A consumer drone brand wants a bare frame kit for hobbyists who build their own seven-inch freestyle FPV quadcopters. It will be made under contract and sold without motors, boards, camera or wiring. The motors sit at the corners of a square, so that the aircraft handles alike in pitch and roll.

These aircraft crash often, on grass, gravel and concrete. Owners want to renew only the broken motor support, at the field, with the boards left on the frame. The frame must also hold the battery on top, without hard points pressing into its cells.

| Need | Target or limit |
|---|---|
| Volume | 10,000 a year |
| Factory cost | up to US$25 |
| Mass, with battery fastening | up to 160 g |
| Bare frame, length × width × height | up to 265 × 285 × 42 mm |
| Propellers | 177.8 mm; at least 25 mm between discs |
| Thrust | 20 N a motor; motor rises at most 3 mm |
| Side knock at a motor | 100 N without slip |
| Aircraft and battery | up to 1.2 kg, of which 0.55 kg battery |
| Motor base | M3 screws, 16 to 19 mm between opposite screws; 7 mm shaft clip |
| Boards | 30.5 mm square M3, or 20 mm square M2; stack up to 18 mm high with its nuts |
| Camera | 19 mm wide in a 28 mm bracket; M2 pivot and lock screws 8 mm apart; tilt 0 to 45° |
| Antenna socket | 6.5 mm hole |
| Repair | one motor support changed within 15 minutes |

**Design reasoning**

**What the frame has to carry**

Three loads matter. Each motor lifts 20 N at the end of its support. A knock puts 100 N sideways at the same place. At full power the battery presses on the frame with its share of the thrust: 80 N × 0.55 / 1.2 = 37 N.

**How far out the motors go**

I put each motor 147 mm from the centre, a 294 mm diagonal. Neighbouring motors are then 147 × √2 = 207.9 mm apart, which leaves 30 mm between discs. A 280 mm diagonal leaves only 20 mm and misses the target. A 320 mm diagonal fits the size limit, but each arm grows by 13 mm and its free length bends about 1.4 times as far.

**Four loose arms, or one cross**

A one-piece cross has the fewest joints. One broken corner scraps all of it, though, and the boards must come off to change it. I use four separate arms, clamped between a bottom plate and an X-shaped clamp plate.

Two M3 screws hold each arm, 21.6 and 42 mm from the centre. The inner four stand on the 30.5 mm board pattern and continue upward as studs for the boards. With its two screws out, an arm slides outward while the boards stay on the other three studs.

All four arms share one outline, and two are turned over. That saves a second part number and spare, which serves the cost aim. The holes for those two screws therefore have lead-ins on both faces.

**Arm section and material**

The arm is 16 × 4 mm. From the outer screw to the motor is 105 mm, so thrust gives 20 × 105 = 2,100 N·mm. At the outer hole, 3.7 mm across its lead-in, 12.3 mm of width is left: 2,100 / (12.3 × 4² / 6) = 64 MPa.

Stiffness decides the thickness. With 50 GPa laminate the free length bends 20 × 105³ / (3 × 50,000 × 85.3) = 1.8 mm, and flexing between the two screws adds about 0.35 mm. In 3 mm sheet the same sum is 5.1 mm, over the limit.

The sheet to order is 3K twill carbon-epoxy with 0/90 plies, good for 500 MPa in bending. Aluminium loses on mass: an arm holds about 11 cm³, so four would add about 50 g and take the frame past 160 g. Glass-filled nylon, at about 8 GPa, would bend some six times as far.

The parts list names phenolic laminate, the shop's grade. It routes alike and serves to check fit, but it is far less stiff and must not fly.

**Keeping an arm from swinging**

The side knock makes a couple on the two screws, 20.4 mm apart: 100 × 125.4 / 20.4 = 614 N at the outer one. At 1 N·m an M3 screw clamps with about 1 / (0.2 × 0.003) = 1,670 N. With friction of 0.25 on two faces, that holds about 830 N a screw. Behind the friction stand closed 3.1 mm holes and solid roots, mitred at 45° so that each butts on its neighbours.

**Threads in thin laminate**

A 2 mm plate holds no useful thread, and loose nuts under the boards can't be reached with a spanner. Eight steel broaching nuts are pressed into the top of the clamp plate, with screws from below. The outer screws are M3 × 10 and pass 0.5 mm beyond their nuts. The studs are M3 × 30, fully threaded because their nuts begin 6.5 mm from the head.

Across the middle, two motors bend the plates with 2 × 20 × 104 = 4,160 N·mm. The bottom plate is 39.2 mm wide there and the clamp plate 32.6 mm. Without help from the arm roots they see 4,160 / (71.8 × 2² / 6) = 87 MPa. Cut lengthwise between their openings, 34.8 and 22 mm are left, which gives 110 MPa.

**Height for the boards**

The deck stands on eight bought M3 × 30 aluminium posts. The studs rise 20.5 mm above the nut bodies and end 2 mm below the deck, so an 18 mm stack fits. Posts of 25 mm would leave only 17.5 mm under the deck. Posts of 35 mm would make the frame 43 mm high, over the limit.

**Battery on the deck**

The deck is 2 mm laminate. Its weakest section under the pad, through a window, two accessory holes and the strap slots, keeps 17.8 mm of width. With 37 N at mid-span between posts 62 mm apart: (37 × 62 / 4) / (17.8 × 2² / 6) = 48 MPa.

A standard 20 × 250 mm hook-and-loop strap runs through two 42 mm slots, so it can shift to balance the pack. A self-adhesive rubber pad, 2.5 mm thick, holds the pack 0.85 mm above the deck's screw heads.

**Camera between two cheeks**

Two 1.5 mm laminate cheeks stand 28.2 mm apart. Each has a pivot hole and a curved slot for 45° of tilt. Their tabs wedge in slots in deck and bottom plate, and their shoulders stand 0.04 mm past the posts at each end, so the deck screws clamp them. The deck's fork is 19.6 mm wide, for the 19 mm camera to swing through.

**Cutting 10,000 sets**

All laminate pieces are flat and routed from sheet. Moulded parts would need tooling for every shape. Routing asks for rounded inner corners: a 1.5 mm cutter makes the windows and the 1.6 mm cheek slots. The pad is cut with a steel-rule die. Everything else is catalogue hardware, and all the screws take one 2 mm hex key.

**Leads and loose equipment**

Motor leads run along the arms. Bays in the clamp plate and arm roots let leads pass ahead of and behind the stack. The battery lead drops through a deck window. Small holes in the bottom plate take cable ties at nose and tail.

**Assembly and repair**

1. Press the nuts into the clamp plate.
2. Put the outer screws up through the bottom plate, drop the arms over them, and run the screws into the clamp plate.
3. Add the studs, then the posts one at a time.
4. Push in the cheeks, screw down the deck and stick on the pad.

To change an arm, the builder holds the board nut on that stud and screws the stud out from below, since the 2 mm under the deck is too little to lift the nut off. A 20 mm stack also needs its M2 screw taken out. An aft arm passes its post with 0.7 mm to spare.

**Check against the brief**

- Volume: routing and die cutting suit 10,000 a year, but the router hours are still to be worked out.
- Cost: not costed; sheet, routing and hardware must be priced against US$25. Flat sheet, one arm outline and standard hardware serve it.
- Mass: not yet shown, as the estimate is close to 160 g. About 107 g of carbon-epoxy and 40 g of hardware, pad and strap make some 147 g, more than the 133 g in the program; to be weighed.
- Size: met, 238 × 255 × 38.2 mm against 265 × 285 × 42 mm.
- Disc gap: met, 30 mm against 25 mm.
- Thrust: strength met, with 110 MPa the highest of these stresses against 500 MPa. The rise of about 2.2 mm leaves out the flex of the two plates. Unaided out to the inner screws, they add 40 × (104³ − 88.7³) / (3 × 50,000 × 47.9) = 2.4 mm, which breaks the 3 mm limit. The help of the clamped roots must be worked out, and the plates thickened if it falls short; then it is to be tested.
- Side knock: open. 614 N against 830 N leaves a quarter for uneven tightening, creep and lower friction; the least clamp force is to be worked out and friction to be tested.
- Battery: met, 48 MPa in the deck against 500 MPa, and 0.85 mm over the screw heads.
- Motor base: met; slots for 16 to 19 mm and an 8 mm centre hole.
- Boards: met; 20.5 mm of stud on the M3 pattern, and through holes for the builder's own M2 screws on the other.
- Camera: width met, 28.2 mm, and M2 screws 8 mm apart fit; the full tilt is to be tested with a camera.
- Antenna: met, 6.5 mm hole in the deck. The pad ends at the hole's edge, so a nut on top needs the pad trimmed.
- Repair: boards stay on; the time, with the motor and its leads moved over, is to be tested.

Some weak spots stay open. The nut bodies press on the laminate at about 160 MPa, so its creep must be checked. Only 1.15 mm of bottom plate lies outside each cheek slot, so a hard nose impact may split it; the plate must be wider there. The cheeks' wedge fit depends on hundredths of a millimetre, so the slots need a tolerance. The frame also lands on its lower screw heads, which will wear; the buyer must be asked about skids.

design.py (build123d, millimetres) builds the pieces and their assembly, and ends with product, the parts list, where each made piece names the folder of its shop programs. Its other words: bodies: what moves as one, the first standing still; joins: how the copies of a body hold; joints: a tree, each at 0 in the pose drawn; after: joints that move first; lifted: off the floor for this move; order: each copy with the way it comes from, and how far; show: about six seconds of the product at work; comes_out: pulls right out; beside: lies by the product; carries: the load of its use; yearly: how many are made in a year; spec: the ratings, loads, sizes and flows of such a product.

FILE: design.py
"""Seven-inch true-X FPV quadcopter frame kit: four arms clamped between two plates, a deck on eight posts, a grip pad and a battery strap."""
import math

from build123d import *


# ---- Layers. The nose points to -y.
CARBON_SHEET = "3K twill T300 carbon-epoxy, 0/90 plies, no glass core, 50 GPa and 500 MPa in bending"  # the sheet to order
LAMINATE = "phenolic laminate"  # the shop's nearest grade; a frame that is to fly is cut from the carbon sheet
PLATE_T = 2
ARM_T = 4
CHEEK_T = 1.5
POST_H = 30
HEAD_H = 1.65  # ISO 7380 M3: the frame stands on the lower heads
Z_BOTTOM = HEAD_H
Z_ARM = Z_BOTTOM + PLATE_T
Z_CLAMP = Z_ARM + ARM_T
Z_NUT = Z_CLAMP + PLATE_T
Z_DECK = Z_ARM + POST_H
Z_PAD = Z_DECK + PLATE_T

# ---- Holes
M3, M3_PITCH, M3_CORE = 3, 0.5, 2.5
M3_CLOSE, M3_CLEAR, M2_CLEAR = 3.1, 3.2, 2.2
LEAD_IN, THREAD_LEAD_IN = 0.3, 0.4  # 45 degrees, where a screw enters a plate, and from the core of a thread
NUT_BODY_D, NUT_BODY_H, NUT_SHANK_L, NUT_SEAT_D = 5.56, 1.5, 1.53, 4.2  # standard KF2-M3 broaching nut; its seat stays sharp, to bear the body
NUT_SHANK_D = 4.28  # its teeth, 4.68 across, cut into the seat and are drawn as a plain tight shank
TIE_HOLE_D = 2.5
STACK = 30.5  # standard 30.5 x 30.5 M3 board stack
SMALL_STACK = 20  # standard 20 x 20 M2 board stack
EAR_REACH = 42  # centre to the outer arm screw
ARM_ANGLE = 45
EAR = EAR_REACH * math.cos(math.radians(ARM_ANGLE))
STACK_REACH, SMALL_STACK_REACH = (math.hypot(pitch, pitch) / 2 for pitch in (STACK, SMALL_STACK))

# ---- Arm: along x from the frame's centre
DIAGONAL = 294
REACH = DIAGONAL / 2
ARM_W = 16
ROOT_TIP_R = 0.8  # the solid, mitred roots butt on each other, so a knock on one arm is borne by its neighbours too
MOTOR_PAD_R = 15
MOTOR_BORE = 8
MOTOR_PATTERN = (16, 19)  # standard 16 x 16 to 19 mm M3 motor base, between opposite screws
FLARE_R = 50
HOOK_TIP = (21, -12.8)  # from the motor axis
HOOK_TIP_R = 0.5
HOOK_ROOT_ANGLE = -24
HOOK_THROAT_R = 9
HOOK_BACK_R, HOOK_BACK_START, HOOK_BLEND_R = 48, -18.5, 25

# ---- Posts: standard M3 x 30 round standoffs
POST_D, POST_CHAMFER = 5, 0.2
POST_THREAD = 8
NOSE_POST, FORE_POST, AFT_POST, TAIL_POST = (13.3, -67), (12.3, -31), (15.2, 31), (13.5, 61)

# ---- Camera cheeks: tabbed into deck and bottom plate
CAMERA_ROOM = 28.2  # a standard 19 mm camera in its 28 mm bracket
CHEEK_X = (CAMERA_ROOM + CHEEK_T) / 2
CHEEK_PINCH = 0.04  # each shoulder stands this far past the posts' ends, so the deck screws clamp the cheeks
CHEEK_H = POST_H + 2 * CHEEK_PINCH
TAB_YS, TAB_L = (-58.3, -41.4), 6.3  # the tabs' corners wedge in the slots' round ends
TAB_SLOT_L, TAB_SLOT_W = 7.3, CHEEK_T + 0.1
TAB_RELIEF_D = 1.6
CHEEK_FRONT, CHEEK_BACK, CHEEK_CORNER_R = -64.4, -35.3, 0.5
CHEEK_SCOOP, CHEEK_SCOOP_R = 4, 16  # hollow back edge
CAMERA_Y, CAMERA_TILT, CAMERA_LOCK_R = -57, 45, 8  # pivot and locking slot, M2

# ---- Bottom plate. Outlines are bends (x, y, radius), joined by tangents; a negative radius is hollow.
BODY_HALF = 16.8
EAR_R = ARM_W / 2
WAIST_R = 20
WEB_Y, WEB_R = 41, 5.5
NOSE_BAY_Y, NOSE_BAY_R = -62.6, 11.5
TAIL_BAY = (9, 74, -10)
TAIL_POINT = (3, 66, 0)
TAIL_NOTCH_Y, TAIL_NOTCH_R, TAIL_POINT_R = 65.3, 4.5, 0.3
NOSE_WINDOW_Y, NOSE_WINDOW, NOSE_WINDOW_R = -44, (13.8, 16), 2
CHEVRON = [(0, -23), (8.3, -27.3), (8.3, -24.3), (0, -17.5)]
LEAD_HOLE_Y, LEAD_HOLE_D = 23.5, 13
TAIL_DIAMOND = [(0, 35.8, 1.2), (5.5, 50.5, 1.2), (0, 58, 2)]
TIE_X, TIE_PITCH, TIE_COUNT, NOSE_TIES_Y, TAIL_TIES_Y = 10, 6.5, 3, -51.6, 45.6
WINDOW_CORNER_R = 0.9

# ---- Clamp plate
CLAMP_CROTCH_R = 12
SCALLOP, SCALLOP_R, SCALLOP_BLEND_R = (14.2, 34.3), 8, 6  # each ear is hollowed beside its post
BAY_Y, BAY_W, BAY_R = 11, 16, 4  # room for leads ahead of and behind the stack, in the arm roots too

# ---- Deck. Corners are (x, y, radius) on the right half.
FORK_HALF, FORK_Y, FORK_R = 9.8, -44.4, 2.5
PRONG_HALF, PRONG_END, PRONG_R = 17.1, -70.6, 3.5
DECK_HALF, DECK_TAIL_HALF = 19.6, 16.3
DECK_END, DECK_NOTCH_W, DECK_NOTCH_DEPTH, DECK_LOBE_R = 72.8, 9.2, 6, 1
DECK_SIDE = [(PRONG_HALF, -22, 20), (DECK_HALF, -15, 3), (DECK_HALF, 28, 5), (DECK_TAIL_HALF, 36.5, 20), (DECK_TAIL_HALF, 64, 3), (10.3, 66, 3), (8, DECK_END, 2)]
ANTENNA_D = 6.5  # SMA bulkhead socket
SLIT_Y, SLIT_L, SLIT_W = -35.8, 16.6, 1.6
WINDOW_YS, WINDOW, WINDOW_R = (-15.2, -0.5), (16.6, 9.8), 3
MOUNT_Y, MOUNT_PITCH = -7.2, 24
STRAP_SLOT_X, STRAP_SLOT_Y, STRAP_SLOT_L, SLOT_W = 15.8, 6.2, 42, 2  # for the standard 20 mm battery strap
TIE_SLOT_X, TIE_SLOT_Y, TIE_SLOT_PITCH, TIE_SLOT_L = 3.6, 14.5, 7.5, 4.4
DIAMOND = [(0, 22.8), (5, 36.3), (0, 43.2)]
VENT = [(1.3, 47.8), (11.3, 33.3), (9.6, 45), (1.3, 56.5)]

# ---- Grip pad: die-cut from rubber sheet that comes with its diamond tread and a self-adhesive back
PAD_T = 2.5  # the pack lies clear of the deck screws' heads, even with the tread pressed flat
PAD_FRONT, PAD_BACK = -10, 59
PAD_HALF, PAD_TAIL_HALF, PAD_CORNER_R = 14.4, 15.8, 0.5
PAD_SCOOP, PAD_SCOOP_R = 1.3, 42
PAD_HEAD_R, PAD_MOUNT_W = 3.2, 5.2
PAD_SLOT_X, PAD_SLOT, PAD_SLOT_R = 4.5, (4.6, 13.2), 1.8
TREAD_PITCH, TREAD_DEPTH, TREAD_ANGLE = 1.45, 0.2, 45

# ---- Battery strap, a standard 20 x 250 one, rolled up. Its origin is the buckle's fixed bar; bends are (x, y, radius) of the tape's middle.
TAPE_W, TAPE_T = 20, 1
FLAP_L, SEAM_T = 12.5, 0.1  # the flap is welded to the tape behind it; the seam is their fused pile
LAYER = (TAPE_T + SEAM_T) / 2
EYE_R, THROAT_X, THROAT_R = 2, 5.2, 3
ROLL_RIGHT = (19.5, 9 + LAYER, 9)
ROLL_BACK = (-1.5, -2, 32)
ROLL_LEFT = (-7, 22.3, 7.5)
RETURN_BENDS = [(-11, 4.4, -3.4), (-7.5, 16.5, -15)]
LAP_ANGLES = (72, 60)  # round the back: where the hook tab begins and the loop tape ends
HOOK_TAB_TIP = 14
WELD_DOTS, WELD_PITCH, WELD_DOT_D, WELD_DEPTH = (5, 8), (1.6, 2.3), 0.8, 0.3  # the welding horn's print, on the flap and on the lap
OVAL_ANGLE, OVAL, OVAL_LINE = -30, (15, 11), 0.3  # the thumb grip embossed on the hook tab, round the roll's right bend
WIRE_D, BUCKLE_W, BUCKLE_H, BUCKLE_R = 2, 11, 23, 2.5
BUCKLE_ANGLE = 155
STRAP_AT, STRAP_TURN, STRAP_LEAN = (-2, -144.7), 8, 4.8
STRAP_Z = 12.7


def polar(radius, angle, about=(0, 0)):
    return (about[0] + radius * math.cos(math.radians(angle)), about[1] + radius * math.sin(math.radians(angle)))


def both_sides(*points):
    return [(side * x, y) for x, y in points for side in (1, -1)]


def whole(half):
    """The right half of an outline, from nose to tail, and its mirror image back again."""
    return [*half, *[(-x, *rest) for x, *rest in reversed(half) if x]]


def tangent(a, b):
    """The straight that leaves bend a and runs onto bend b: its two ends and its heading."""
    (ax, ay, ar), (bx, by, br) = a, b
    heading = math.degrees(math.atan2(by - ay, bx - ax) - math.asin((br - ar) / math.hypot(bx - ax, by - ay)))
    return polar(ar, heading - 90, a), polar(br, heading - 90, b), heading


def tangent_line(bends, closed=True):
    """Straights and arcs round a row of bends."""
    straights = [tangent(a, b) for a, b in zip(bends, bends[1:] + bends[:closed])]
    with BuildLine() as line:
        for start, end, _ in straights:
            Line(start, end)
        for (_, end, heading), (start, _, _), bend in zip(straights, straights[1:] + straights[:closed], bends[1:] + bends[:1]):
            if bend[2]:
                TangentArc(end, start, tangent=polar(1, heading))
    return line.wire()


def rounded_outline(corners):
    """A face from corners (x, y, radius), anticlockwise."""
    with BuildSketch() as outline:
        Polygon([c[:2] for c in corners], align=None)
        for x, y, radius in corners:
            fillet(outline.vertices().sort_by_distance((x, y, 0))[0], radius)
    return outline.sketch


def window(points):
    return rounded_outline([(x, y, WINDOW_CORNER_R) for x, y in points])


def tail_vents():
    """The diamond and the two slanted vents that deck and pad share."""
    with BuildSketch() as vents:
        add(window(VENT))
        mirror(about=Plane.YZ)
        add(window(whole(DIAMOND)))
    return vents.sketch


def lead_bay(turn):
    """The bay for leads, which opens toward +y before it is turned."""
    with BuildSketch() as bay, Locations(Rot(0, 0, turn)), Locations((0, BAY_Y + BAY_W / 2)):
        RectangleRounded(BAY_W, BAY_W, BAY_R)
    return bay.sketch


def screw_hole(diameter):
    """A through hole with a lead-in at the place in hand."""
    CounterSinkHole(diameter / 2, diameter / 2 + LEAD_IN, counter_sink_angle=90)


def tapped_hole(depth):
    """An M3 thread with a lead-in at the place in hand."""
    CounterSinkHole(M3 / 2, M3_CORE / 2 + THREAD_LEAD_IN, depth, counter_sink_angle=90)


UNDERSIDE = Rot(0, 180, 0)
POSTS = both_sides(NOSE_POST, FORE_POST, AFT_POST, TAIL_POST)
EARS = both_sides((EAR, -EAR), (EAR, EAR))
STUDS = both_sides((STACK / 2, -STACK / 2), (STACK / 2, STACK / 2))
TAB_SLOTS = both_sides(*[(CHEEK_X, y) for y in TAB_YS])


def make_arm():
    motor, half = (REACH, 0), ARM_W / 2
    flare = (REACH - math.sqrt(MOTOR_PAD_R**2 - half**2), half)
    throat = polar(MOTOR_PAD_R, HOOK_ROOT_ANGLE, motor)
    tip = (REACH + HOOK_TIP[0], HOOK_TIP[1])
    back = (REACH + HOOK_BACK_START, -half)
    with BuildPart() as arm:
        with BuildSketch() as outline:
            with BuildLine():
                Polyline(flare, (half, half), (0, 0), (half, -half), back)
                RadiusArc(back, tip, -HOOK_BACK_R)
                Line(tip, throat)
                ThreePointArc(throat, polar(MOTOR_PAD_R, 90, motor), flare)
            make_face()
            for corner, radius in ((flare, FLARE_R), (back, HOOK_BLEND_R), (throat, HOOK_THROAT_R), (tip, HOOK_TIP_R)):
                fillet(outline.vertices().sort_by_distance((*corner, 0))[0], radius)
            add(lead_bay(-ARM_ANGLE), mode=Mode.SUBTRACT)
            fillet(outline.vertices().group_by(Axis.X)[0], ROOT_TIP_R)
        extrude(amount=ARM_T, dir=(0, 0, 1))
        with BuildSketch(), Locations(motor):
            Circle(MOTOR_BORE / 2)
            with PolarLocations(sum(MOTOR_PATTERN) / 4, 4, start_angle=ARM_ANGLE):
                SlotCenterToCenter((MOTOR_PATTERN[1] - MOTOR_PATTERN[0]) / 2, M3_CLEAR)
        extrude(amount=ARM_T, mode=Mode.SUBTRACT)
        with Locations((STACK_REACH, 0), (EAR_REACH, 0)), Locations(UNDERSIDE, Pos(0, 0, ARM_T)):
            screw_hole(M3_CLOSE)
        with Locations((SMALL_STACK_REACH, 0)):
            Hole(M2_CLEAR / 2)
    return arm.part


def make_bottom_plate():
    half = [
        (0, NOSE_BAY_Y - NOSE_BAY_R, -NOSE_BAY_R),
        (*NOSE_POST, BODY_HALF - NOSE_POST[0]),
        (BODY_HALF + WEB_R, -WEB_Y, -WEB_R),
        (EAR, -EAR, EAR_R),
        ((EAR_R + WAIST_R) * math.sqrt(2), 0, -WAIST_R),
        (EAR, EAR, EAR_R),
        (BODY_HALF + WEB_R, WEB_Y, -WEB_R),
        (*TAIL_POST, BODY_HALF - TAIL_POST[0]),
        TAIL_BAY,
        TAIL_POINT,
    ]
    with BuildPart() as plate:
        with BuildSketch() as outline:
            make_face(tangent_line(whole(half)).edges())
            with Locations((0, TAIL_NOTCH_Y)):
                Circle(TAIL_NOTCH_R, mode=Mode.SUBTRACT)
            fillet(outline.vertices().group_by(Axis.Y)[-1], TAIL_POINT_R)
        extrude(amount=PLATE_T, dir=(0, 0, 1))
        with BuildSketch():
            with Locations((0, NOSE_WINDOW_Y)):
                RectangleRounded(*NOSE_WINDOW, NOSE_WINDOW_R)
            with Locations((0, LEAD_HOLE_Y)):
                Circle(LEAD_HOLE_D / 2)
            add(window(whole(CHEVRON)))
            add(rounded_outline(whole(TAIL_DIAMOND)))
            with Locations(TAB_SLOTS):
                SlotOverall(TAB_SLOT_L, TAB_SLOT_W, rotation=90)
        extrude(amount=PLATE_T, mode=Mode.SUBTRACT)
        with Locations(POSTS), Locations(UNDERSIDE):
            screw_hole(M3_CLEAR)
        with Locations(EARS + STUDS), Locations(UNDERSIDE):
            screw_hole(M3_CLOSE)
        with GridLocations(SMALL_STACK, SMALL_STACK, 2, 2):
            Hole(M2_CLEAR / 2)
        with Locations((0, NOSE_TIES_Y), (0, TAIL_TIES_Y)), GridLocations(2 * TIE_X, TIE_PITCH, 2, TIE_COUNT):
            Hole(TIE_HOLE_D / 2)
    return plate.part


def make_clamp_plate():
    with BuildPart() as plate:
        with BuildSketch() as cross:
            for angle in (ARM_ANGLE, -ARM_ANGLE):
                SlotCenterToCenter(2 * EAR_REACH, ARM_W, rotation=angle)
            fillet(cross.vertices().filter_by_position(Axis.Y, -1, 1), CLAMP_CROTCH_R)
            with GridLocations(2 * SCALLOP[0], 2 * SCALLOP[1], 2, 2):
                Circle(SCALLOP_R, mode=Mode.SUBTRACT)
            fillet(cross.vertices(Select.LAST), SCALLOP_BLEND_R)
            for turn in (0, 180):
                add(lead_bay(turn), mode=Mode.SUBTRACT)
        extrude(amount=PLATE_T)
        with Locations(EARS + STUDS):
            Hole(NUT_SEAT_D / 2)
        with GridLocations(SMALL_STACK, SMALL_STACK, 2, 2):
            Hole(M2_CLEAR / 2)
    return plate.part


def make_deck():
    half = [(FORK_HALF, FORK_Y, FORK_R), (FORK_HALF, PRONG_END, PRONG_R), (PRONG_HALF, PRONG_END, PRONG_R), *DECK_SIDE]
    with BuildPart() as deck:
        with BuildSketch() as outline:
            add(rounded_outline(whole(half)))
            with Locations((0, DECK_END)):
                SlotOverall(2 * DECK_NOTCH_DEPTH, DECK_NOTCH_W, rotation=90, mode=Mode.SUBTRACT)
            fillet(outline.vertices().group_by(Axis.Y)[-1].sort_by(Axis.X)[1:3], DECK_LOBE_R)
        extrude(amount=PLATE_T, dir=(0, 0, 1))
        with BuildSketch():
            with Locations([(0, y) for y in WINDOW_YS]):
                RectangleRounded(*WINDOW, WINDOW_R)
            with Locations((0, SLIT_Y)):
                SlotOverall(SLIT_L, SLIT_W)
            with Locations(TAB_SLOTS):
                SlotOverall(TAB_SLOT_L, TAB_SLOT_W, rotation=90)
            with Locations(both_sides((STRAP_SLOT_X, STRAP_SLOT_Y))):
                SlotOverall(STRAP_SLOT_L, SLOT_W, rotation=90)
            with Locations((0, TIE_SLOT_Y)), GridLocations(2 * TIE_SLOT_X, TIE_SLOT_PITCH, 2, 2):
                SlotOverall(TIE_SLOT_L, SLOT_W, rotation=90)
            with Locations((0, TAIL_POST[1])):
                Circle(ANTENNA_D / 2)
            add(tail_vents())
        extrude(amount=PLATE_T, mode=Mode.SUBTRACT)
        with Locations(Pos(0, 0, PLATE_T)), Locations(POSTS):
            screw_hole(M3_CLEAR)
        with Locations((0, MOUNT_Y)), GridLocations(MOUNT_PITCH, MOUNT_PITCH, 2, 2):
            Hole(TIE_HOLE_D / 2)
    return deck.part


def make_camera_cheek():
    """Lies flat: its x is the frame's y, and its y the height from the camera's axis."""
    with BuildPart() as cheek:
        with BuildSketch() as outline:
            with Locations(((CHEEK_FRONT + CHEEK_BACK) / 2, 0)):
                RectangleRounded(CHEEK_BACK - CHEEK_FRONT, CHEEK_H, CHEEK_CORNER_R)
            with Locations([(y, 0) for y in TAB_YS]):
                Rectangle(TAB_L, POST_H + 2 * PLATE_T)
                with GridLocations(TAB_L + TAB_RELIEF_D, CHEEK_H, 2, 2):
                    Circle(TAB_RELIEF_D / 2, mode=Mode.SUBTRACT)
            rows = outline.vertices().group_by(Axis.Y)
            chamfer(rows[0] + rows[-1], LEAD_IN)
            with Locations((CHEEK_BACK - CHEEK_SCOOP + CHEEK_SCOOP_R, 0)):
                Circle(CHEEK_SCOOP_R, mode=Mode.SUBTRACT)
            SlotArc(Edge.make_circle(CAMERA_LOCK_R, Plane((CAMERA_Y, 0, 0)), -CAMERA_TILT, 0), M2_CLEAR, mode=Mode.SUBTRACT)
        extrude(amount=CHEEK_T)
        with Locations((CAMERA_Y, 0)):
            Hole(M2_CLEAR / 2)
    return cheek.part


def make_post():
    """Tapped M3 from both ends; its fine knurl isn't drawn"""
    with BuildPart() as post:
        Cylinder(POST_D / 2, POST_H, align=(Align.CENTER, Align.CENTER, Align.MIN))
        chamfer(post.edges().filter_by(GeomType.CIRCLE), POST_CHAMFER)
        with Locations(UNDERSIDE, Pos(0, 0, POST_H)):
            tapped_hole(POST_THREAD)
    return post.part


def make_grip_pad():
    """Lies with the grooves of its diamond tread along x and y."""
    step = AFT_POST[1]
    half = [(PAD_HALF, PAD_FRONT), (PAD_HALF, step), (PAD_TAIL_HALF, step), (PAD_TAIL_HALF, PAD_BACK)]
    length = PAD_BACK - PAD_FRONT
    with BuildPart() as pad:
        with BuildSketch(Plane.XY.rotated((0, 0, TREAD_ANGLE))) as outline:
            Polygon(whole(half), align=None)
            with Locations((0, PAD_BACK - PAD_SCOOP + PAD_SCOOP_R)):
                Circle(PAD_SCOOP_R, mode=Mode.SUBTRACT)
            with Locations(both_sides(AFT_POST, TAIL_POST)):
                Circle(PAD_HEAD_R, mode=Mode.SUBTRACT)
            with Locations(both_sides((PAD_HALF, MOUNT_Y + MOUNT_PITCH / 2))):
                SlotCenterToCenter(2 * PAD_HALF - MOUNT_PITCH, PAD_MOUNT_W, mode=Mode.SUBTRACT)
            fillet(outline.vertices().filter_by(lambda corner: abs(corner.X) > PAD_HALF - PAD_CORNER_R), PAD_CORNER_R)
            with Locations((0, WINDOW_YS[1])):
                RectangleRounded(*WINDOW, WINDOW_R, mode=Mode.SUBTRACT)
            with Locations(both_sides((PAD_SLOT_X, TIE_SLOT_Y))):
                RectangleRounded(*PAD_SLOT, PAD_SLOT_R, mode=Mode.SUBTRACT)
            add(tail_vents(), mode=Mode.SUBTRACT)
        extrude(amount=PAD_T)
        middle = polar(PAD_FRONT + length / 2, 90 + TREAD_ANGLE)
        for angle in (0, 90):
            with BuildSketch(Plane((*middle, PAD_T), x_dir=polar(1, angle), z_dir=polar(1, angle - 90))):
                with GridLocations(TREAD_PITCH, 0, round(length / TREAD_PITCH) + 1, 1):
                    RegularPolygon(TREAD_DEPTH, 4)
            extrude(amount=length, both=True, mode=Mode.SUBTRACT)
    return pad.part


def wrapped(bend, layers, way=1):
    """The same bend, so many layers further out; way -1 runs it clockwise."""
    return (bend[0], bend[1], way * (bend[2] + layers * TAPE_T))


def lap_end(layers, angle, onward):
    """A tape's end, a short straight off the back of the roll."""
    return (*polar(onward * 1.5 * TAPE_T, angle - 90, polar(ROLL_BACK[2] + layers * TAPE_T, angle, ROLL_BACK)), 0)


STRAP_PATH = [
    (FLAP_L, -LAYER, 0),
    (THROAT_X, -LAYER - THROAT_R, THROAT_R),
    (0, 0, -EYE_R),
    (THROAT_X, LAYER + THROAT_R, THROAT_R),
    ROLL_RIGHT,
    ROLL_BACK,
    ROLL_LEFT,
    *RETURN_BENDS,
    wrapped(ROLL_BACK, 2, -1),
    lap_end(2, LAP_ANGLES[1], 1),
]
HOOK_TAB_PATH = [(HOOK_TAB_TIP, LAYER - TAPE_T, 0), wrapped(ROLL_RIGHT, 1), wrapped(ROLL_BACK, 1), lap_end(1, LAP_ANGLES[0], -1)]


def tape_section(path):
    """The edge of a tape that follows a path of bends."""
    (first, _, heading), (_, last, leaving) = tangent(*path[:2]), tangent(*path[-2:])
    sides = [
        tangent_line([(*polar(shift, heading - 90, first), 0), *[(x, y, r + shift) for x, y, r in path[1:-1]], (*polar(shift, leaving - 90, last), 0)], closed=False)
        for shift in (TAPE_T / 2, -TAPE_T / 2)
    ]
    with BuildSketch() as section:
        with BuildLine():
            add(sides)
            for end, way in ((first, heading), (last, leaving)):
                Line(polar(TAPE_T / 2, way - 90, end), polar(TAPE_T / 2, way + 90, end))
        make_face()
    return section.sketch


def make_strap():
    """Loop tape: its flap is welded back round one bar of the buckle, and it returns round the other."""
    columns, rows = WELD_DOTS
    lap_r = ROLL_BACK[2] + 2.5 * TAPE_T
    lap_angles = [sum(LAP_ANGLES) / 2 + math.degrees((n - (columns - 1) / 2) * WELD_PITCH[0] / lap_r) for n in range(columns)]
    with BuildPart() as strap:
        with BuildSketch():
            add(tape_section(STRAP_PATH))
            with Locations((FLAP_L, 0)):
                Rectangle(FLAP_L - THROAT_X, 2 * LAYER, align=(Align.MAX, Align.CENTER))
        extrude(amount=TAPE_W / 2, both=True)
        with BuildSketch(Plane.XZ.offset(LAYER + TAPE_T / 2)), Locations(((THROAT_X + FLAP_L) / 2, 0)), GridLocations(*WELD_PITCH, columns, rows):
            Circle(WELD_DOT_D / 2)
        extrude(amount=-WELD_DEPTH, mode=Mode.SUBTRACT)
        with Locations([Plane(polar(lap_r, angle, ROLL_BACK), x_dir=polar(1, angle + 90), z_dir=polar(1, angle)) for angle in lap_angles]), GridLocations(0, WELD_PITCH[1], 1, rows):
            Cylinder(WELD_DOT_D / 2, 2 * WELD_DEPTH, mode=Mode.SUBTRACT)
    return strap.part


def make_hook_tab():
    """Hook tape with a round tip, lapped and welded on the strap's free end."""
    x, y, radius = HOOK_TAB_PATH[1]
    with BuildPart() as oval:
        with BuildSketch(Plane((x, y, 0), x_dir=polar(1, OVAL_ANGLE + 90), z_dir=polar(1, OVAL_ANGLE))):
            SlotOverall(*OVAL)
            SlotOverall(*[size - 2 * OVAL_LINE for size in OVAL], mode=Mode.SUBTRACT)
        extrude(amount=radius + TAPE_T)
        with Locations((x, y)):
            Cylinder(radius + TAPE_T / 2 - WELD_DEPTH, TAPE_W, mode=Mode.SUBTRACT)
    with BuildPart() as tab:
        extrude(tape_section(HOOK_TAB_PATH), amount=TAPE_W / 2, both=True)
        with BuildSketch(Plane.XZ), Locations((HOOK_TAB_TIP + TAPE_W / 2, 0)):
            Rectangle(TAPE_W, 2 * TAPE_W, align=(Align.MAX, Align.CENTER))
            Circle(TAPE_W / 2, mode=Mode.SUBTRACT)
        extrude(amount=y, both=True, mode=Mode.SUBTRACT)
        add(oval.part, mode=Mode.SUBTRACT)
    return tab.part


def make_buckle():
    """A wire loop, welded shut."""
    with BuildPart() as buckle:
        with BuildSketch(Plane.XZ, mode=Mode.PRIVATE) as loop:
            RectangleRounded(BUCKLE_W, BUCKLE_H, BUCKLE_R, align=(Align.MIN, Align.CENTER))
        with BuildSketch():
            Circle(WIRE_D / 2)
        sweep(path=loop.sketch.wire())
    return buckle.part


def make_button_screw(length):
    """ISO 7380 M3."""
    head_r, rim, crown_r, socket, socket_depth, tip = 2.85, 0.25, 1.3, 2, 1.1, 0.35
    with BuildPart() as screw:
        with BuildSketch(Plane.XZ):
            with BuildLine():
                Polyline((crown_r, HEAD_H), (0, HEAD_H), (0, -length), (M3 / 2 - tip, -length), (M3 / 2, tip - length), (M3 / 2, 0), (head_r, 0), (head_r, rim))
                RadiusArc((head_r, rim), (crown_r, HEAD_H), -head_r)
            make_face()
        revolve(axis=Axis.Z)
        with BuildSketch(Plane.XY.offset(HEAD_H)):
            RegularPolygon(socket / 2, 6, major_radius=False)
        extrude(amount=-socket_depth, mode=Mode.SUBTRACT)
    return screw.part


def make_press_nut():
    """KF2-M3 broaching nut for laminate."""
    with BuildPart() as nut:
        Cylinder(NUT_BODY_D / 2, NUT_BODY_H, align=(Align.CENTER, Align.CENTER, Align.MIN))
        Cylinder(NUT_SHANK_D / 2, NUT_SHANK_L, align=(Align.CENTER, Align.CENTER, Align.MAX))
        chamfer(nut.edges().sort_by(Axis.Z)[0], LEAD_IN)
        with Locations(Pos(0, 0, -NUT_SHANK_L) * UNDERSIDE):
            tapped_hole(NUT_SHANK_L + NUT_BODY_H)
    return nut.part


POST_SCREW_L = 8
ARM_SCREW_L = 10  # right through a nut that stands on the ear, since a bare hole in 2 mm of laminate holds no thread
STACK_SCREW_L = 30  # stands 22 above the clamp plate, for two boards on grommets and a nut
FROM_BELOW = Rot(180, 0, 0)
TURNED_OVER = Pos(0, 0, ARM_T) * Rot(180, 0, 0)
STRAP_PLACE = Pos(*STRAP_AT, STRAP_Z) * Rot(-STRAP_LEAN, 0, 0) * Rot(0, 0, STRAP_TURN)

if __name__ == "__main__":
    arm, cheek, post = make_arm(), make_camera_cheek(), make_post()
    screw, arm_screw, stack_screw = (make_button_screw(length) for length in (POST_SCREW_L, ARM_SCREW_L, STACK_SCREW_L))
    nut = make_press_nut()
    assembly = Compound(children=[
        Pos(0, 0, Z_BOTTOM) * make_bottom_plate(),  # Bottom plate-1
        Pos(0, 0, Z_ARM) * Rot(0, 0, -ARM_ANGLE) * TURNED_OVER * arm,  # Arm-1
        Pos(0, 0, Z_ARM) * Rot(0, 0, ARM_ANGLE - 180) * arm,  # Arm-2
        Pos(0, 0, Z_ARM) * Rot(0, 0, ARM_ANGLE) * arm,  # Arm-3
        Pos(0, 0, Z_ARM) * Rot(0, 0, 180 - ARM_ANGLE) * TURNED_OVER * arm,  # Arm-4
        Pos(0, 0, Z_CLAMP) * make_clamp_plate(),  # Clamp plate-1
        *[Pos(x, y, Z_NUT) * nut for x, y in STUDS + EARS],  # Press nut
        *[Pos(x, y, Z_BOTTOM) * FROM_BELOW * stack_screw for x, y in STUDS],  # Stack screw
        *[Pos(x, y, Z_BOTTOM) * FROM_BELOW * arm_screw for x, y in EARS],  # Arm screw
        *[Pos(x, y, Z_ARM) * post for x, y in POSTS],  # Post
        *[Pos(x, y, Z_BOTTOM) * FROM_BELOW * screw for x, y in POSTS],  # Post screw
        *[Plane.YZ.location * Pos(0, Z_ARM + POST_H / 2, side * CHEEK_X - CHEEK_T / 2) * cheek for side in (1, -1)],  # Camera cheek
        Pos(0, 0, Z_DECK) * make_deck(),  # Deck-1
        *[Pos(x, y, Z_PAD) * screw for x, y in POSTS],  # Deck screw
        Pos(0, 0, Z_PAD) * Rot(0, 0, -TREAD_ANGLE) * make_grip_pad(),  # Grip pad-1
        STRAP_PLACE * Rot(0, 0, BUCKLE_ANGLE) * make_buckle(),  # Buckle-1
        STRAP_PLACE * make_strap(),  # Strap-1
        STRAP_PLACE * make_hook_tab(),  # Hook tab-1
    ])


def copies(piece, count):
    return [f"{piece}-{n + 1}" for n in range(count)]


CARBON = {"material": LAMINATE, "finish": "#343436 plastic"}
# All screws are class 10.9 and go in at 1 N m with medium thread locker; no join names the locker
BLACK = {"finish": "blackened steel"}
POST_SCREW = {"bought": f"ISO7380 M3x{POST_SCREW_L}", **BLACK}
BATTERY_STRAP = {"bought": "hook-and-loop battery strap 20 x 250, welded seams and welded steel buckle"}
M3_TAPPED = {"male": False, "d": M3, "pitch": M3_PITCH}
NUTS = copies("Press nut", 8)
STRAP = ["Strap-1", "Hook tab-1", "Buckle-1"]
UP, DOWN = [0, 0, 1], [0, 0, -1]
OUTER_OUT, INNER_OUT = (-360 * length / M3_PITCH for length in (ARM_SCREW_L, STACK_SCREW_L))
ARM_FREED = {"outer screw": OUTER_OUT, "inner screw": INNER_OUT}
ARM_OUT = EAR_REACH + EAR_R
THRUST, BATTERY_KG, FLYING_KG = 20, 0.55, 1.2  # newtons of one motor at full power; the pack; the whole aircraft
BATTERY_LOAD = round(4 * THRUST * BATTERY_KG / FLYING_KG)  # newtons on the pad at full throttle
MOTOR_ANGLES = (-ARM_ANGLE, ARM_ANGLE - 180, ARM_ANGLE, 180 - ARM_ANGLE)

product = {
    "name": "Seven-inch FPV quadcopter carbon frame",
    "yearly": 10000,
    "pieces": {
        "Bottom plate": {"folder": "bottom_plate", **CARBON},
        "Arm": {"folder": "arm", **CARBON},
        "Clamp plate": {"folder": "clamp_plate", **CARBON},
        "Deck": {"folder": "deck", **CARBON},
        "Camera cheek": {"folder": "camera_cheek", **CARBON},
        "Grip pad": {"folder": "grip_pad", "material": "rubber EPDM", "finish": "black rubber"},
        "Post": {
            "bought": f"knurled round standoff M3 x {POST_H}, dia {POST_D}, female both ends", "material": "aluminium 6061-T6", "finish": "black anodised",
            "threads": [{**M3_TAPPED, "from": [0, 0, end], "to": [0, 0, floor]} for end, floor in ((0, POST_THREAD), (POST_H, POST_H - POST_THREAD))],
        },
        "Strap": {**BATTERY_STRAP, "material": "fabric", "finish": "black fabric"},
        "Hook tab": {**BATTERY_STRAP, "material": "fabric", "finish": "#e6d83c fabric"},
        "Buckle": {**BATTERY_STRAP, "material": "structural steel S355", "finish": "nickel"},
        "Deck screw": POST_SCREW,
        "Post screw": POST_SCREW,
        "Arm screw": {"bought": f"ISO7380 M3x{ARM_SCREW_L}", **BLACK},
        "Stack screw": {"bought": f"ISO7380 M3x{STACK_SCREW_L} fully threaded", **BLACK},  # its nut lies close under the head
        "Press nut": {
            "bought": "knurled broaching nut KF2-M3", "material": "mild steel S235", **BLACK,
            "threads": [{**M3_TAPPED, "from": [0, 0, NUT_BODY_H], "to": [0, 0, -NUT_SHANK_L]}],
        },
    },
    "bodies": {"frame": [], "changed arm": ["Arm-1"], "outer screw": ["Arm screw-1"], "inner screw": ["Stack screw-1"]},
    "joins": [
        *[[nut, "Clamp plate-1", "press"] for nut in NUTS],
        ["Grip pad-1", "Deck-1", "glue"],  # self-adhesive back
    ],
    # The kit is sold without motors, boards or wiring, and nothing in it is driven. Any of its four arms is changed in the same way; only one is listed
    "joints": [
        {"name": "outer screw", "type": "screw", "on": "frame", "moves": "outer screw", "at": [*EARS[0], Z_BOTTOM], "axis": UP, "pitch": M3_PITCH, "range": [OUTER_OUT, 0], "comes_out": True, "lifted": True},
        {"name": "inner screw", "type": "screw", "on": "frame", "moves": "inner screw", "at": [*STUDS[0], Z_BOTTOM], "axis": UP, "pitch": M3_PITCH, "range": [INNER_OUT, 0], "comes_out": True, "lifted": True},
        {"name": "arm change", "type": "slide", "on": "frame", "moves": "changed arm", "at": [*EARS[0], Z_ARM + ARM_T / 2], "axis": [*polar(1, -ARM_ANGLE), 0], "range": [0, ARM_OUT], "comes_out": True, "lifted": True, "after": ARM_FREED},
    ],
    "show": [
        {"move": ARM_FREED, "seconds": 1.5},
        {"move": {"arm change": ARM_OUT}, "seconds": 1.5},
        {"move": {"arm change": 0}, "seconds": 1.5},
        {"move": {"outer screw": 0, "inner screw": 0}, "seconds": 1.5},
    ],
    "carries": [{"on": ["Grip pad-1"], "newtons": BATTERY_LOAD}],
    "beside": STRAP,
    "order": [
        {"put": ["Bottom plate-1"]},
        # A nest that is open to the driver backs the heads of the arm screws and carries the motor pads. The screws pilot the arms, and the mitres clock them.
        {"put": copies("Arm screw", 4), "from": DOWN, "travel": 12},
        *[{"put": [arm], "from": UP, "travel": 10} for arm in copies("Arm", 4)],
        {"group": "clamp", "steps": [{"put": ["Clamp plate-1"]}, {"put": NUTS, "from": UP, "travel": 5}]},
        {"put": ["@clamp"], "from": UP, "travel": 20},  # its nuts settle on the screws' tips, and the screws are run in crosswise from below
        {"put": copies("Stack screw", 4), "from": DOWN, "travel": 30},
        # One post at a time: the driver holds the screw up through the plate, and the post is run onto it.
        *[step for screw, post in zip(copies("Post screw", 8), copies("Post", 8)) for step in ({"put": [screw], "from": DOWN, "travel": 12}, {"put": [post], "from": UP, "travel": 30})],
        {"put": copies("Camera cheek", 2), "from": UP, "travel": 35},
        {"put": ["Deck-1"], "from": UP, "travel": 50},
        {"put": copies("Deck screw", 8), "from": UP, "travel": 65},
        {"put": ["Grip pad-1"], "from": UP, "travel": 65},
        {"put": STRAP, "from": UP, "travel": 40},
    ],
    "spec": {
        "grams": 133,
        "mates": [["Clamp plate-1", f"holes {STACK}"]],
        "loads": [{"on": arm, "newtons": THRUST, "way": UP, "at": [*polar(REACH, angle), Z_CLAMP]} for arm, angle in zip(copies("Arm", 4), MOTOR_ANGLES)],
    },
}
